To: Design
Subject: Kick-off, transmission crossmember

Owners of 1960s mid-size rear-drive cars who fit another gearbox need a new crossmember to carry its tail. It also has to let twin exhaust pipes run high under the floor. We expect to sell 600 a year, each with its frame hardware. The customer has the rubber mount and its screws.

**Car side.** The beam rests on two flat frame ledges, 4 mm thick, running from 540 to 600 mm either side of the centre line. Each has two holes for 3/8 in bolts, on 1,135 mm across the car (±10) and 107 mm along it (±3). Distances below are from the ledges' top face and from the bolt pattern's middle.

**Gearbox side.** The mount's foot is 60 mm square, with two 3/8-16 screws 38.5 mm apart across the car. It sits 18 mm below the ledges and 30 mm behind the middle, ±12 mm along the car.

**Room**
- Lowest point 75 mm below the ledges, highest 65 mm above.
- Pipes: 76 mm diameter, centred 230 mm either side and 30 mm below the ledges, with 10 mm clear.
- Shift linkage and cooler lines: from 60 to 130 mm either side of the centre line, stay at least 45 mm behind the middle.

**Loads.** The gearbox puts 890 N on the mount. Nothing may yield in a 2 g bump (1,780 N), and the mount may sink at most 2.5 mm at rest. The parking brake cable's 7 mm hook pulls straight back with 750 N, 130 mm right of centre, 150 mm behind the middle and 5 mm below the ledges, each within 5 mm.

**Other targets**
- At most 7.5 kg with hardware; it is fitted lying under the car.
- Road salt: no closed hollows, no standing water.
- Works cost below $90, tooling below $5,000.

We have saws, lathes, mills, a tube bender, laser, press brake, presses and welding bays. Outside we use foundries, forges, rubber moulders, platers, coaters and fastener stockists.

The designer's answer:

**Getting past the pipes and the linkage**

The room decides the shape before the load does. A pipe's top is 8 mm above the ledges, and with 10 mm clear the beam can start at 18 mm. The ceiling is 65 mm, so 47 mm of height is left over each pipe. In the middle the beam has to come down again, because the mount sits 18 mm below the ledges. Beside the mount it must also stay 45 mm behind the bolt pattern's middle.

A straight beam fails on that last point. Two straight members 68 mm apart, both behind the linkage, would put the rear one about 64 mm beyond the rear bolts. So the beam runs straight at its ends, sweeps back 16.5 degrees between 437 and 91 mm from the centre line, and is straight again in the middle, 102 mm further back. The mount can't follow it there, so it stands on a shelf that reaches forward.

A bent tube is the obvious rival. A 45 x 3 mm tube fits the 47 mm and has a section modulus of 3.9 cm³, more than I end up with, at less weight. But it would have to drop about 80 mm between pipe and mount while it also swings back about 68 mm, which means bends in two planes close together. It is also a closed hollow that the coater can't reach inside. A pressed channel is open, but a die over a metre long won't fit in $5,000 of tooling.

That leaves flat plate on edge. The arches are then just a laser cut outline, and only the sweep needs bending. One such rail is not enough: the arch stress worked out below would double to 370 MPa at 2 g, before any twist from the overhung mount. I use two, with 63.5 mm between them in the middle, tied by a flat web in each arm and a bridge in the middle.

**Rails**

I draw the beam upside down, with heights counted toward the road from the edge of the rail tips. The ledge face is then at 32, the mount's seat at 50 and the beam's lowest point at 99.

Over the pipe the arch has a 60 mm radius and its crown is at 8. The opposite edge rises to -26, which is 58 mm above the ledges and leaves 7 mm for an uneven floor. The rail is 32 mm deep there, its shallowest full section. At 2 g each end carries 890 N, and from the bolts to the arch is 337 mm, so the moment is 300 N·m. Two rails of 4.76 mm plate give 2 x 4.76 x 32² / 6 = 1,620 mm³, or about 185 MPa if they share evenly. They don't quite, because the sweep adds twist, which the pair takes as opposite bending. I therefore want a good margin. My estimate is 246 MPa at the knees and 274 MPa in the end plates beside the washers, both at 2 g and still to be tested.

Those figures choose the steel. A 235 MPa grade would yield in the end plates, so I take S355 in its cold-forming version, S355MC, which also bends to an inside radius of about one thickness. They choose the plate too. The end plate bends through its thickness, so 4 mm plate would bring it to 274 x (4.76/4)² = 388 MPa. Plate of 6.35 mm would bring the steel alone to 8.7 kg. With 4.76 mm it is 0.175 m² x 37.4 kg/m² = 6.5 kg, and one thickness for everything means one nest on the laser.

The knees and elbows are bent to 38 mm inside radius, to spread the sideways load at the knee. Both rails are the same part.

**Carrying the mount in front of the rails**

The shelf is a channel 99 mm wide with its flanges toward the road, so it holds no water. Its slots are 40 mm long and let a 3/8 in screw move 30 mm. With the screws at the front end, the load stands 51 mm ahead of the rail: 1,780 x 0.051 = 91 N·m. The flanges are 37 mm high at the rail and act as gussets. The front rail's upper edge is flush with the seat, so the mount's foot can slide over it.

That moment would twist the front rail if nothing stood behind it. The bridge is a channel of the same width, so its flanges meet the rail in line with the shelf's and pass the moment on to the rear rail. On the car its flanges point up and make a trough with the rails, so it has a 40 x 22 mm drain.

The webs lie beside the arch crowns, where the rails are shallowest. They hold the rails parallel and add section. Three windows in each save weight and let water through.

A weld stitch at the shallowest point would sit beside the rail's stretched edge, at the 185 MPa worked out above. So there is none between 201 and 270 mm from the centre line. Of the six 25 mm stitches on each side of a web, two run together from its inner end and four lie beyond the arch. The rail is at least 41 mm deep along all of them. The highest stress is at 201 mm, where the rail is 42.6 mm deep: 890 N x 366.5 mm on 2,880 mm³ is 113 MPa.

**Ends and brake cable**

Each end plate is an angle that lies on the ledge. Its slots run across the car, 22 x 14 mm, and take up the frame's width. The leg turns up against the rail ends. A tongue on each rail enters a notch in the leg, and a strip of the rail runs on under the plate, so the welds lie on two faces. The strip stops at 533 mm, short of the ledge.

The cable hook gets a small bent ear on the rear rail. The line of pull passes 19.4 mm from where the ear's bend meets its foot: 14,550 N·mm on 68 mm³ is 214 MPa.

**Making it**

At 600 a year every plate is laser cut, and all but the webs are bent on the press brake, with no special dies. Tabs and slots locate the main pieces, so the fixture only pins the slots and nests the cable ear. The tabs have 0.25 mm of play a side, or 0.5 mm where they sit on a bent flange, and 1 mm along the webs' outer slots. The shelf's tabs are only 4 mm long because the bridge's flanges cover the same slots from behind. The webs are symmetrical through their thickness, so one blank serves both arms.

I buy the grade 5 hex bolts, 3/8-16 x 1 in, with nuts, split lock washers and hardened flat washers 25.4 mm across, which bridge the 14 mm slots.

The rear rail goes into the fixture first, then webs and bridge, then the front rail. The end plates are pushed on from outside, then come the shelf and the cable ear. After MIG welding with 4 mm fillets the beam is phosphated and powder coated.

**Check against the brief**

- Frame holes: met. The slots take ±12 mm across and ±4 mm along. The beam has to be centred within 3 mm, though, or the weld at the end of a rail's strip meets the ledge's edge.
- Mount: position met, with ±15 mm of travel at the right height. At the front end of the ±12 mm its foot overhangs the shelf's nose by 12 mm. The rail edge curves up slightly toward the foot's sides, by 0.3 mm at most. A plain hex head of 14.3 mm hardly spans the 14 mm slots, so the mount's two screws need hardened washers as well, which aren't in the kit yet.
- Height: met, 67 mm below and 58 mm above.
- Pipes: met, 16 mm clear when centred and 11 mm with the beam pushed sideways.
- Linkage: met. The front rail is 54 mm back at the worst point, and about 50 mm with the bolts at the ends of their play.
- 2 g bump: to be tested. I expect first yield in the end plates at about 2.6 g.
- Sink of 2.5 mm: to be tested. I estimate 2 mm with the ends bolted tight, but nearly 3 mm if the plates could tilt on their bolts, which would miss. How far they tilt has to be worked out before release; if the sink then passes 2.5 mm, the rails must become deeper over the pipes.
- Brake hook: position met with the beam centred within 3 mm, as the hole is 131 mm right, 148 mm behind and 7 mm below; strength met in the ear by the sum above, 214 of 355 MPa, its weld to be tested.
- Mass: met, about 6.7 kg with hardware.
- Fitting from below: not shown. The beam is 1,172 mm long and the ledges are 1,080 mm apart, so it has to go up turned in plan. I still have to work out whether the floor, gearbox and linkage leave room for that.
- Salt: met for hollows and standing water. The tab slots stay unplugged and rely on the coating.
- Cost and tooling: not costed. Steel, hardware, cutting, bending, welding, coating and the fixture have to be priced first. One plate thickness, shared blanks, self-locating tabs and no special dies serve both targets.

One weak spot must also be settled before release, because a weld that cracks through could drop the gearbox's tail on the road. The welds have a finite fatigue life, with those at the bridge and rail tips the first to watch, and it has to be worked out for the car's road loads and proved in a cyclic load test. Any change to the welds that this calls for isn't in the model yet.

I accept some other weak spots. The rails are open between bridge and webs, which makes the knees softer. The bridge can be put in backwards, but then the shelf won't seat, which shows before anything is tacked.

design.py (build123d, millimetres) builds the pieces and their assembly, and ends with product, the parts list, where each made piece names the folder of its shop programs. Its other words: bodies: what moves as one, the first standing still; joins: how the copies of a body hold; order: each copy with the way it comes from, and how far; stands: false if it is held, hung or bolted down; mounted: what a wall, door or bench holds; beside: lies by the product; part_of: the larger machine; carries: the load of its use; yearly: how many are made in a year; spec: the ratings, loads, sizes and flows of such a product.

FILE: design.py
"""Transmission crossmember, lying upside down, with its frame hardware in front of it."""
from math import atan, cos, degrees, radians, tan

from build123d import *


# Plate. Heights (_Z) are measured from the lower edge of the rail tips.
T = 4.76  # 3/16 in
BEND_R = 5  # inside radius of the bends in channels, end plates and tab
OUTER_R = BEND_R + T
FLANGE_END_H = 22  # the low ends of shelf flanges and end plate legs must lie on the die

# Tenons, which locate the plates for welding
TENON_W, LEAD_IN, RELIEF_R = 10.5, 1, 1  # width, chamfer of its end, relief in each corner of its slot
PLAY = 0.25  # a side, round each tenon in its slot; covers cut and plate tolerance
BENT_PLAY = 0.5  # the same for a tenon on a flange
OUTER_PLAY = 1  # along the webs' outer slots; takes up half a degree at the knee
FLANGE_TENON_Z = 73  # at the rails' neutral axis: the shelf's in the near rail, the bridge's in the far one
SHELF_TENON_L = 4  # ends well inside the near rail, clear of the bridge's flange that covers its slot
TONGUE_H = 6  # each rail ends in a tongue that lies in a notch of the end plate's leg

# Rails: in plan a straight middle, two swept arms and two straight tips
RAIL_GAP = 63.5  # 2 1/2 in, set by the shoulders of webs and bridge
RAIL_Y = (RAIL_GAP + T) / 2
SWEEP = 16.5
RAIL_BEND_R = 38  # inside; a wide bend spreads the sideways load at the knee
SWEEP_TAN, SWEEP_COS = tan(radians(SWEEP)), cos(radians(SWEEP))
KNEE_X, ELBOW_X, TIP_X = 91, 437, 533  # inner bend, outer bend, end
MIDDLE_Y = (ELBOW_X - KNEE_X) * SWEEP_TAN
TIP_TOP_Z, MIDDLE_TOP_Z = 39, 99
SEAT_Z = 50  # the rails' crown is flush with the shelf's seat, so that the mount slides over it
NOTCH_R = 9  # clears the end plate's bend
# Corners of the upper and lower edge: distance along the rail from its middle, height, radius
ARCH = [(135, MIDDLE_TOP_Z, 120), (219, -7, 60), (313, TIP_TOP_Z, 120)]  # clears the exhaust pipe
HUMP = [(32, SEAT_Z, 50), (88, 38, 125), (185, -30, 100)]

# Webs
WEB_X, WEB_L, WEB_Z = 288, 270, 3
WINDOW_L, WINDOW_W, WINDOW_R, WINDOW_PITCH = 58, 23, 6, 82
WEB_TENON_PITCH = 250

# Bridge and shelf
CHANNEL_W = 99
BRIDGE_TOP_Z, BRIDGE_TENON_PITCH = 91, 50
BRIDGE_FAR_H, BRIDGE_NEAR_H = 36, 30  # the flanges' welds end well clear of the near rail's loaded edge
DRAIN_L, DRAIN_W = 40, 22
SHELF_L, SHELF_ROOT_H, SHELF_NOSE_R = 66, 37, 3
MOUNT_PITCH = 38.5  # the two 3/8-16 UNC screws of the standard rubber transmission mount
MOUNT_SLOT_L, MOUNT_SLOT_W, MOUNT_SLOT_Y = 40, 14, 36

# End plates
PLATE_X, PLATE_W, PLATE_L, PLATE_TOP_Z, PLATE_CORNER_R = 513, 73, 135, 32, 4
LEG_FOOT_L = 84
FRAME_SPAN, FRAME_PITCH = 1135, 107  # for 3/8-16 UNC bolts
FRAME_SLOT_L, FRAME_SLOT_W = 22, 14

TAB_W, TAB_EAR, TAB_ANGLE, TAB_HOLE = 18, 39, 38, 8
TAB_FOOT = 19
TAB_X, TAB_Z = 146, 39  # its root behind the far rail

# Hardware, 3/8-16 UNC: ASME B18.2.1 bolt, B18.2.2 nut, B18.21.1 washers
THREAD_D, THREAD_PITCH, HEX_AF = 9.525, 25.4 / 16, 14.29
BOLT_L, HEAD_H, NUT_H, CHAMFER = 25.4, 5.95, 8.33, 1
WASHER_D, WASHER_BORE, WASHER_T = 25.4, 11.1, 2.1
LOCK_D, LOCK_BORE, LOCK_T, LOCK_GAP = 17.3, 9.8, 2.4, 1.5
KIT_X, KIT_PITCH = 18, 34
BOLT_Y, WASHER_Y, LOCK_Y, NUT_Y = -78, -134, -163, -188


def arm_y(x):
    """How far the arm at x lies behind the tips."""
    return (ELBOW_X - x) * SWEEP_TAN


def along_rail(x):
    """Distance along the rail from its middle to x."""
    return x + (min(max(x, KNEE_X), ELBOW_X) - KNEE_X) * (1 / SWEEP_COS - 1)


def tenon(length):
    """A tenon along X, with a lead-in at both ends."""
    with BuildSketch() as sketch:
        Rectangle(length, TENON_W)
        chamfer(sketch.vertices(), LEAD_IN)
    return sketch.sketch


def mortise(length, height):
    """The slot for a tenon, relieved in its corners."""
    with BuildSketch() as sketch:
        Rectangle(length, height)
        with GridLocations(length - RELIEF_R, height - RELIEF_R, 2, 2):
            Circle(RELIEF_R)
    return sketch.sketch


def rail_outline():
    """One half of a rail, seen as if straight."""
    tip, notch = along_rail(TIP_X), along_rail(PLATE_X)
    corners = [(0, MIDDLE_TOP_Z, 0), *ARCH, (tip, TIP_TOP_Z, 0), (tip, PLATE_TOP_Z, 0),
               (notch, PLATE_TOP_Z, NOTCH_R), (notch, TONGUE_H, 0), (notch + T, TONGUE_H, LEAD_IN), (notch + T, 0, 0),
               (along_rail(ELBOW_X), 0, 0), *reversed(HUMP), (0, SEAT_Z, 0)]
    with BuildSketch() as outline:
        Polygon(*[(s, z) for s, z, _ in reversed(corners)], align=None)
        for s, z, radius in corners:
            if radius:
                fillet(outline.vertices().sort_by_distance((s, z, 0))[0], radius)
        # Slots for the web's tenons, which pass through at the sweep angle
        for side, play in ((-1, PLAY), (1, OUTER_PLAY)):
            with Locations((along_rail(WEB_X + side * WEB_TENON_PITCH / 2), WEB_Z + T / 2)):
                add(mortise(TENON_W / SWEEP_COS + T * SWEEP_TAN + 2 * play, T + 2 * PLAY), mode=Mode.SUBTRACT)
        # Slot for the bridge's tenon
        with Locations((BRIDGE_TENON_PITCH / 2, BRIDGE_TOP_Z - T / 2)):
            add(mortise(TENON_W + 2 * PLAY, T + 2 * PLAY), mode=Mode.SUBTRACT)
        # Slot for the tenon on a flange of shelf or bridge
        with Locations(((CHANNEL_W - T) / 2, FLANGE_TENON_Z)):
            add(mortise(T + 2 * BENT_PLAY, TENON_W + 2 * BENT_PLAY), mode=Mode.SUBTRACT)
    return outline.sketch


def make_rail():
    outline = rail_outline()
    plan = [Vector(0, MIDDLE_Y), Vector(KNEE_X, MIDDLE_Y), Vector(ELBOW_X, 0), Vector(TIP_X, 0)]
    with BuildLine() as centre_line:
        FilletPolyline(*plan, radius=RAIL_BEND_R + T / 2)
    straights = centre_line.edges().filter_by(GeomType.LINE).sort_by(Axis.X)
    with BuildPart() as rail:
        # Each straight carries its stretch of the outline, cut square to the plate
        ends = []
        for corner, next_corner, straight in zip(plan, plan[1:], straights):
            way = (next_corner - corner).normalized()
            plane = Plane(corner - way * along_rail(corner.X), x_dir=way, z_dir=way.cross(Axis.Z.direction))
            with BuildSketch(plane):
                add(outline)
                with Locations(plane.to_local_coords(straight.center())):
                    Rectangle(straight.length, 4 * MIDDLE_TOP_Z, mode=Mode.INTERSECT)
            faces = extrude(amount=T, both=True).faces().sort_by(Axis(corner, way))
            ends += [faces[0], faces[-1]]
        # The edges run on through knee and elbow
        loft(ends[1:3], ruled=True)
        loft(ends[3:5], ruled=True)
        # Trim to the bent plate
        with BuildSketch():
            with BuildLine():
                offset(centre_line.wire(), T / 2, kind=Kind.ARC)
            make_face()
        extrude(amount=2 * MIDDLE_TOP_Z, both=True, mode=Mode.INTERSECT)
        mirror(about=Plane.YZ)
    return rail.part


def swept_box(length, width):
    """Corners of a parallelogram whose long sides follow the right arm."""
    drop = length / 2 * SWEEP_TAN
    return [(-length / 2, drop - width / 2), (length / 2, -drop - width / 2),
            (length / 2, -drop + width / 2), (-length / 2, drop + width / 2)]


def make_web():
    rail_t = T / SWEEP_COS
    with BuildSketch() as window:
        Polygon(*swept_box(WINDOW_L, WINDOW_W), align=None)
        fillet(window.vertices(), WINDOW_R)
    with BuildSketch() as tenons:
        Polygon(*swept_box(TENON_W, 2 * RAIL_Y + rail_t - 2 * PLAY), align=None)
        chamfer(tenons.vertices(), LEAD_IN)
    with BuildPart() as web:
        with BuildSketch():
            Polygon(*swept_box(WEB_L, 2 * RAIL_Y - rail_t), align=None)
            with Locations([(x, -x * SWEEP_TAN) for x in (-WEB_TENON_PITCH / 2, WEB_TENON_PITCH / 2)]):
                add(tenons.sketch)
            with Locations([(x, -x * SWEEP_TAN) for x in (-WINDOW_PITCH, 0, WINDOW_PITCH)]):
                add(window.sketch, mode=Mode.SUBTRACT)
        extrude(amount=T)
    return web.part


def channel(height):
    """Section of bridge and shelf, open upward."""
    with BuildSketch() as section:
        Rectangle(CHANNEL_W, height, align=(Align.CENTER, Align.MIN))
        fillet(section.vertices().group_by(Axis.Y)[0], OUTER_R)
        with Locations((0, T)):
            Rectangle(CHANNEL_W - 2 * T, height, align=(Align.CENTER, Align.MIN), mode=Mode.SUBTRACT)
        fillet(section.vertices().group_by(Axis.Y)[1], BEND_R)
    return section.sketch


def make_bridge():
    with BuildPart() as bridge:
        with BuildSketch(Plane.XZ):
            add(channel(BRIDGE_FAR_H))
        extrude(amount=RAIL_GAP, both=True)
        # The flanges taper toward the near rail, and have a tenon at the far one
        with BuildSketch(Plane.YZ):
            Polygon((-RAIL_GAP / 2, 0), (RAIL_GAP / 2, 0), (RAIL_GAP / 2, BRIDGE_FAR_H), (-RAIL_GAP / 2, BRIDGE_NEAR_H), align=None)
            with Locations((RAIL_GAP / 2, BRIDGE_TOP_Z - FLANGE_TENON_Z)):
                add(tenon(2 * (T - PLAY)))
        extrude(amount=CHANNEL_W, both=True, mode=Mode.INTERSECT)
        # Tenons of the back
        with BuildSketch():
            with GridLocations(BRIDGE_TENON_PITCH, 0, 2, 1):
                add(tenon(RAIL_GAP + 2 * (T - PLAY)), rotation=90)
        extrude(amount=T)
        # Drain: on the car, the bridge and the rails form a trough
        with BuildSketch():
            SlotOverall(DRAIN_L, DRAIN_W)
        extrude(amount=T, mode=Mode.SUBTRACT)
    return bridge.part


def make_shelf():
    with BuildPart() as shelf:
        with BuildSketch(Plane.XZ):
            add(channel(SHELF_ROOT_H))
        extrude(amount=SHELF_L, both=True)
        # The flanges fall toward the nose, as gussets, and have a tenon at the rail
        with BuildSketch(Plane.YZ) as side:
            Polygon((0, 0), (0, SHELF_ROOT_H), (-SHELF_L, FLANGE_END_H), (-SHELF_L, 0), align=None)
            fillet(side.vertices().sort_by(Axis.Y)[-2], SHELF_NOSE_R)
            with Locations((0, FLANGE_TENON_Z - SEAT_Z)):
                add(tenon(2 * SHELF_TENON_L))
        extrude(amount=CHANNEL_W, both=True, mode=Mode.INTERSECT)
        with BuildSketch():
            with Locations((0, -MOUNT_SLOT_Y)), GridLocations(MOUNT_PITCH, 0, 2, 1):
                SlotOverall(MOUNT_SLOT_L, MOUNT_SLOT_W, rotation=90)
        extrude(amount=T, mode=Mode.SUBTRACT)
    return shelf.part


def make_end_plate():
    with BuildPart() as plate:
        with BuildSketch(Plane.XZ) as section:
            Polygon((0, 0), (T, 0), (T, PLATE_TOP_Z - T), (PLATE_W, PLATE_TOP_Z - T),
                    (PLATE_W, PLATE_TOP_Z), (0, PLATE_TOP_Z), align=None)
            fillet(section.vertices().sort_by_distance((0, PLATE_TOP_Z, 0))[0], OUTER_R)
            fillet(section.vertices().sort_by_distance((T, PLATE_TOP_Z - T, 0))[0], BEND_R)
        extrude(amount=PLATE_L / 2, both=True)
        # The leg tapers to a little more than the width of the rails
        chamfer(plate.edges().filter_by(Axis.X).group_by(Axis.Z)[0], (PLATE_L - LEG_FOOT_L) / 2, PLATE_TOP_Z - FLANGE_END_H,
                reference=plate.faces().sort_by(Axis.Z)[0])
        fillet(plate.edges().filter_by(Axis.Z).group_by(Axis.X)[-1], PLATE_CORNER_R)
        with BuildSketch(Plane.XY.offset(PLATE_TOP_Z)):
            with Locations((FRAME_SPAN / 2 - PLATE_X, 0)), GridLocations(0, FRAME_PITCH, 1, 2):
                SlotOverall(FRAME_SLOT_L, FRAME_SLOT_W)
        extrude(amount=-T, mode=Mode.SUBTRACT)
        # Notches for the rails' tongues
        with BuildSketch(Plane.YZ):
            with GridLocations(2 * RAIL_Y, 0, 2, 1):
                add(mortise(T + 2 * PLAY, 2 * (TONGUE_H + BENT_PLAY)))
        extrude(amount=T, mode=Mode.SUBTRACT)
    return plate.part


def make_cable_tab():
    ear = Plane.XZ.rotated((0, 0, -TAB_ANGLE))
    with BuildPart() as tab:
        with BuildSketch():
            with BuildLine():
                FilletPolyline((TAB_FOOT, 0), (0, 0), ear.x_dir * -TAB_EAR, radius=OUTER_R)
                offset(amount=T, side=Side.RIGHT)
            make_face()
        extrude(amount=TAB_W / 2, both=True)
        # Round end and hole
        with BuildSketch(ear):
            with Locations((TAB_W / 2 - TAB_EAR, 0)):
                Rectangle(TAB_W, TAB_W, align=(Align.MAX, Align.CENTER))
                Circle(TAB_W / 2, mode=Mode.SUBTRACT)
                Circle(TAB_HOLE / 2)
        extrude(amount=-T, mode=Mode.SUBTRACT)
    return tab.part


def hexagon(height, both_faces):
    """A bolt head or nut blank with chamfered corners."""
    across_corners = HEX_AF / cos(radians(30))
    with BuildPart() as blank:
        Cylinder(across_corners / 2, height, align=(Align.CENTER, Align.CENTER, Align.MIN))
        rims = blank.edges().filter_by(GeomType.CIRCLE).sort_by(Axis.Z)
        chamfer(rims if both_faces else rims[-1], CHAMFER)
        with BuildSketch():
            RegularPolygon(HEX_AF / 2, 6, major_radius=False)
        extrude(amount=height, mode=Mode.INTERSECT)
    return blank.part


def make_bolt():
    # The thread is drawn plain, at its major diameter
    with BuildPart() as bolt:
        add(hexagon(HEAD_H, both_faces=False))
        Cylinder(THREAD_D / 2, BOLT_L, align=(Align.CENTER, Align.CENTER, Align.MAX))
        chamfer(bolt.edges().sort_by(Axis.Z)[0], CHAMFER)
    return bolt.part


def make_nut():
    with BuildPart() as nut:
        add(hexagon(NUT_H, both_faces=True))
        Hole(THREAD_D / 2)
    return nut.part


def make_flat_washer():
    with BuildPart() as washer:
        with BuildSketch():
            Circle(WASHER_D / 2)
            Circle(WASHER_BORE / 2, mode=Mode.SUBTRACT)
        extrude(amount=WASHER_T)
    return washer.part


def make_lock_washer():
    # Drawn flat, without the set of its ends
    with BuildPart() as washer:
        with BuildSketch():
            Circle(LOCK_D / 2)
            Circle(LOCK_BORE / 2, mode=Mode.SUBTRACT)
            Rectangle(LOCK_GAP, LOCK_D, align=(Align.CENTER, Align.MIN), mode=Mode.SUBTRACT)
        extrude(amount=LOCK_T)
    return washer.part


if __name__ == "__main__":
    rail, web, end_plate = make_rail(), make_web(), make_end_plate()
    bolt, flat_washer, lock_washer, nut = make_bolt(), make_flat_washer(), make_lock_washer(), make_nut()
    beam = Pos(0, 0, -rail.bounding_box().min.Z)  # it lies on the humps of its rails
    lying = Rot(degrees(atan((HEX_AF - THREAD_D) / 2 / (BOLT_L - CHAMFER))) - 90, 0, 0)  # a bolt lies on its head and its tip
    bolt_z = -(lying * bolt).bounding_box().min.Z
    columns = [KIT_X + (i - 1.5) * KIT_PITCH for i in range(4)]
    assembly = Compound(children=[
        beam * Pos(0, -RAIL_Y, 0) * rail,  # Rail-1
        beam * Pos(0, RAIL_Y, 0) * rail,  # Rail-2
        beam * Pos(-WEB_X, arm_y(WEB_X), WEB_Z + T) * Rot(0, 180, 0) * web,  # Web-1
        beam * Pos(WEB_X, arm_y(WEB_X), WEB_Z) * web,  # Web-2
        beam * Pos(0, MIDDLE_Y, BRIDGE_TOP_Z) * Rot(0, 180, 0) * make_bridge(),  # Bridge-1
        beam * Pos(0, MIDDLE_Y - RAIL_Y - T / 2, SEAT_Z) * make_shelf(),  # Shelf-1
        beam * Pos(-PLATE_X, 0, 0) * Rot(0, 0, 180) * end_plate,  # End plate-1
        beam * Pos(PLATE_X, 0, 0) * end_plate,  # End plate-2
        beam * Pos(TAB_X, arm_y(TAB_X) + RAIL_Y, TAB_Z) * Rot(0, 0, -SWEEP) * Pos(0, T / 2, 0) * make_cable_tab(),  # Cable tab-1
        *[Pos(x, BOLT_Y, bolt_z) * lying * bolt for x in columns],  # Bolt
        *[Pos(x, WASHER_Y, 0) * flat_washer for x in columns],  # Flat washer
        *[Pos(x, LOCK_Y, 0) * lock_washer for x in columns],  # Lock washer
        *[Pos(x, NUT_Y, 0) * nut for x in columns],  # Nut
    ])

# Cold-forming plate S355MC, which bends at one thickness; phosphated after welding and powder coated satin black;
PLATE = {"material": "structural steel S355", "finish": "black paint"}
GEARBOX_N = 890  # its weight on the mount
PLATED = {"material": "steel", "finish": "zinc steel"}
THREAD = {"d": THREAD_D, "pitch": THREAD_PITCH, "from": [0, 0, 0]}
KIT = [f"{name}-{i}" for name in ("Bolt", "Flat washer", "Lock washer", "Nut") for i in range(1, 5)]

product = {
    "name": "Transmission crossmember",
    "yearly": 600,
    "pieces": {
        "Rail": {"folder": "rail", **PLATE},
        "Web": {"folder": "web", **PLATE},
        "Bridge": {"folder": "bridge", **PLATE},
        "Shelf": {"folder": "shelf", **PLATE},
        "End plate": {"folder": "end_plate", **PLATE},
        "Cable tab": {"folder": "cable_tab", **PLATE},
        "Bolt": {"bought": "hex bolt 3/8-16 UNC x 1 in, grade 5", **PLATED, "threads": [{"male": True, **THREAD, "to": [0, 0, -BOLT_L]}]},
        "Flat washer": {"bought": "flat washer 3/8 in USS, through-hardened", **PLATED},  # it bridges the slot under the bolt's head
        "Lock washer": {"bought": "split lock washer 3/8 in, regular", **PLATED, "material": "spring steel"},
        "Nut": {"bought": "hex nut 3/8-16 UNC, grade 5", **PLATED, "threads": [{"male": False, **THREAD, "to": [0, 0, NUT_H]}]},
    },
    "bodies": {"beam": []},
    # MIG fillets of 4 mm leg, made in a fixture that pins the frame and mount slots and nests the cable tab.
    # Webs: six stitches of 25 a side, none at the arch's crown: two run together from the inner end, four lie beyond X = 270.
    # Bridge and shelf: unbroken along each flange, and stitches of 20 at both bends and
    # in the middle, none on the mount's seat. Rail tips and tab: all round. The beads are not drawn
    "joins": [
        *[[piece, rail, "weld"] for piece in ("Web-1", "Web-2", "Bridge-1", "End plate-1", "End plate-2") for rail in ("Rail-1", "Rail-2")],
        ["Shelf-1", "Rail-1", "weld"],
        ["Cable tab-1", "Rail-2", "weld"],
    ],
    "order": [
        {"put": ["Rail-2"]},
        {"put": ["Web-1", "Web-2", "Bridge-1"], "from": [0, -1, 0], "travel": 30},
        {"put": ["Rail-1"], "from": [0, -1, 0], "travel": 30},
        {"put": ["End plate-1"], "from": [-1, 0, 0], "travel": 40},
        {"put": ["End plate-2"], "from": [1, 0, 0], "travel": 40},
        {"put": ["Shelf-1"], "from": [0, -1, 0], "travel": 30},
        {"put": ["Cable tab-1"], "from": [0, 1, 0], "travel": 30},
        {"put": KIT, "from": [0, 0, 1], "travel": 30},  # laid beside the coated beam; it is fitted on the car
    ],
    "part_of": "car",
    "stands": False,
    "mounted": ["End plate-1", "End plate-2"],  # bolted on the frame's ledges, the other way up
    "beside": KIT,
    "carries": [{"on": ["Shelf-1"], "newtons": GEARBOX_N, "way": [0, 0, 1]}],  # the gearbox's weight: down in the car is up here
    "spec": {
        "size": [2 * (PLATE_X + PLATE_W), None, None],
        "grams": 7000,
        "loads": [
            {"on": "Shelf-1", "newtons": 2 * GEARBOX_N, "way": [0, 0, 1]},  # a road bump of 2 g
            {"on": "Cable tab-1", "newtons": 750, "way": [0, 1, 0]},  # the hook turns an applied brake cable, 1.5 kN, by 30 degrees
        ],
        "mates": [["Shelf-1", f"holes {MOUNT_PITCH}"], *[[f"End plate-{i}", f"holes {FRAME_PITCH}"] for i in (1, 2)]],
    },
}
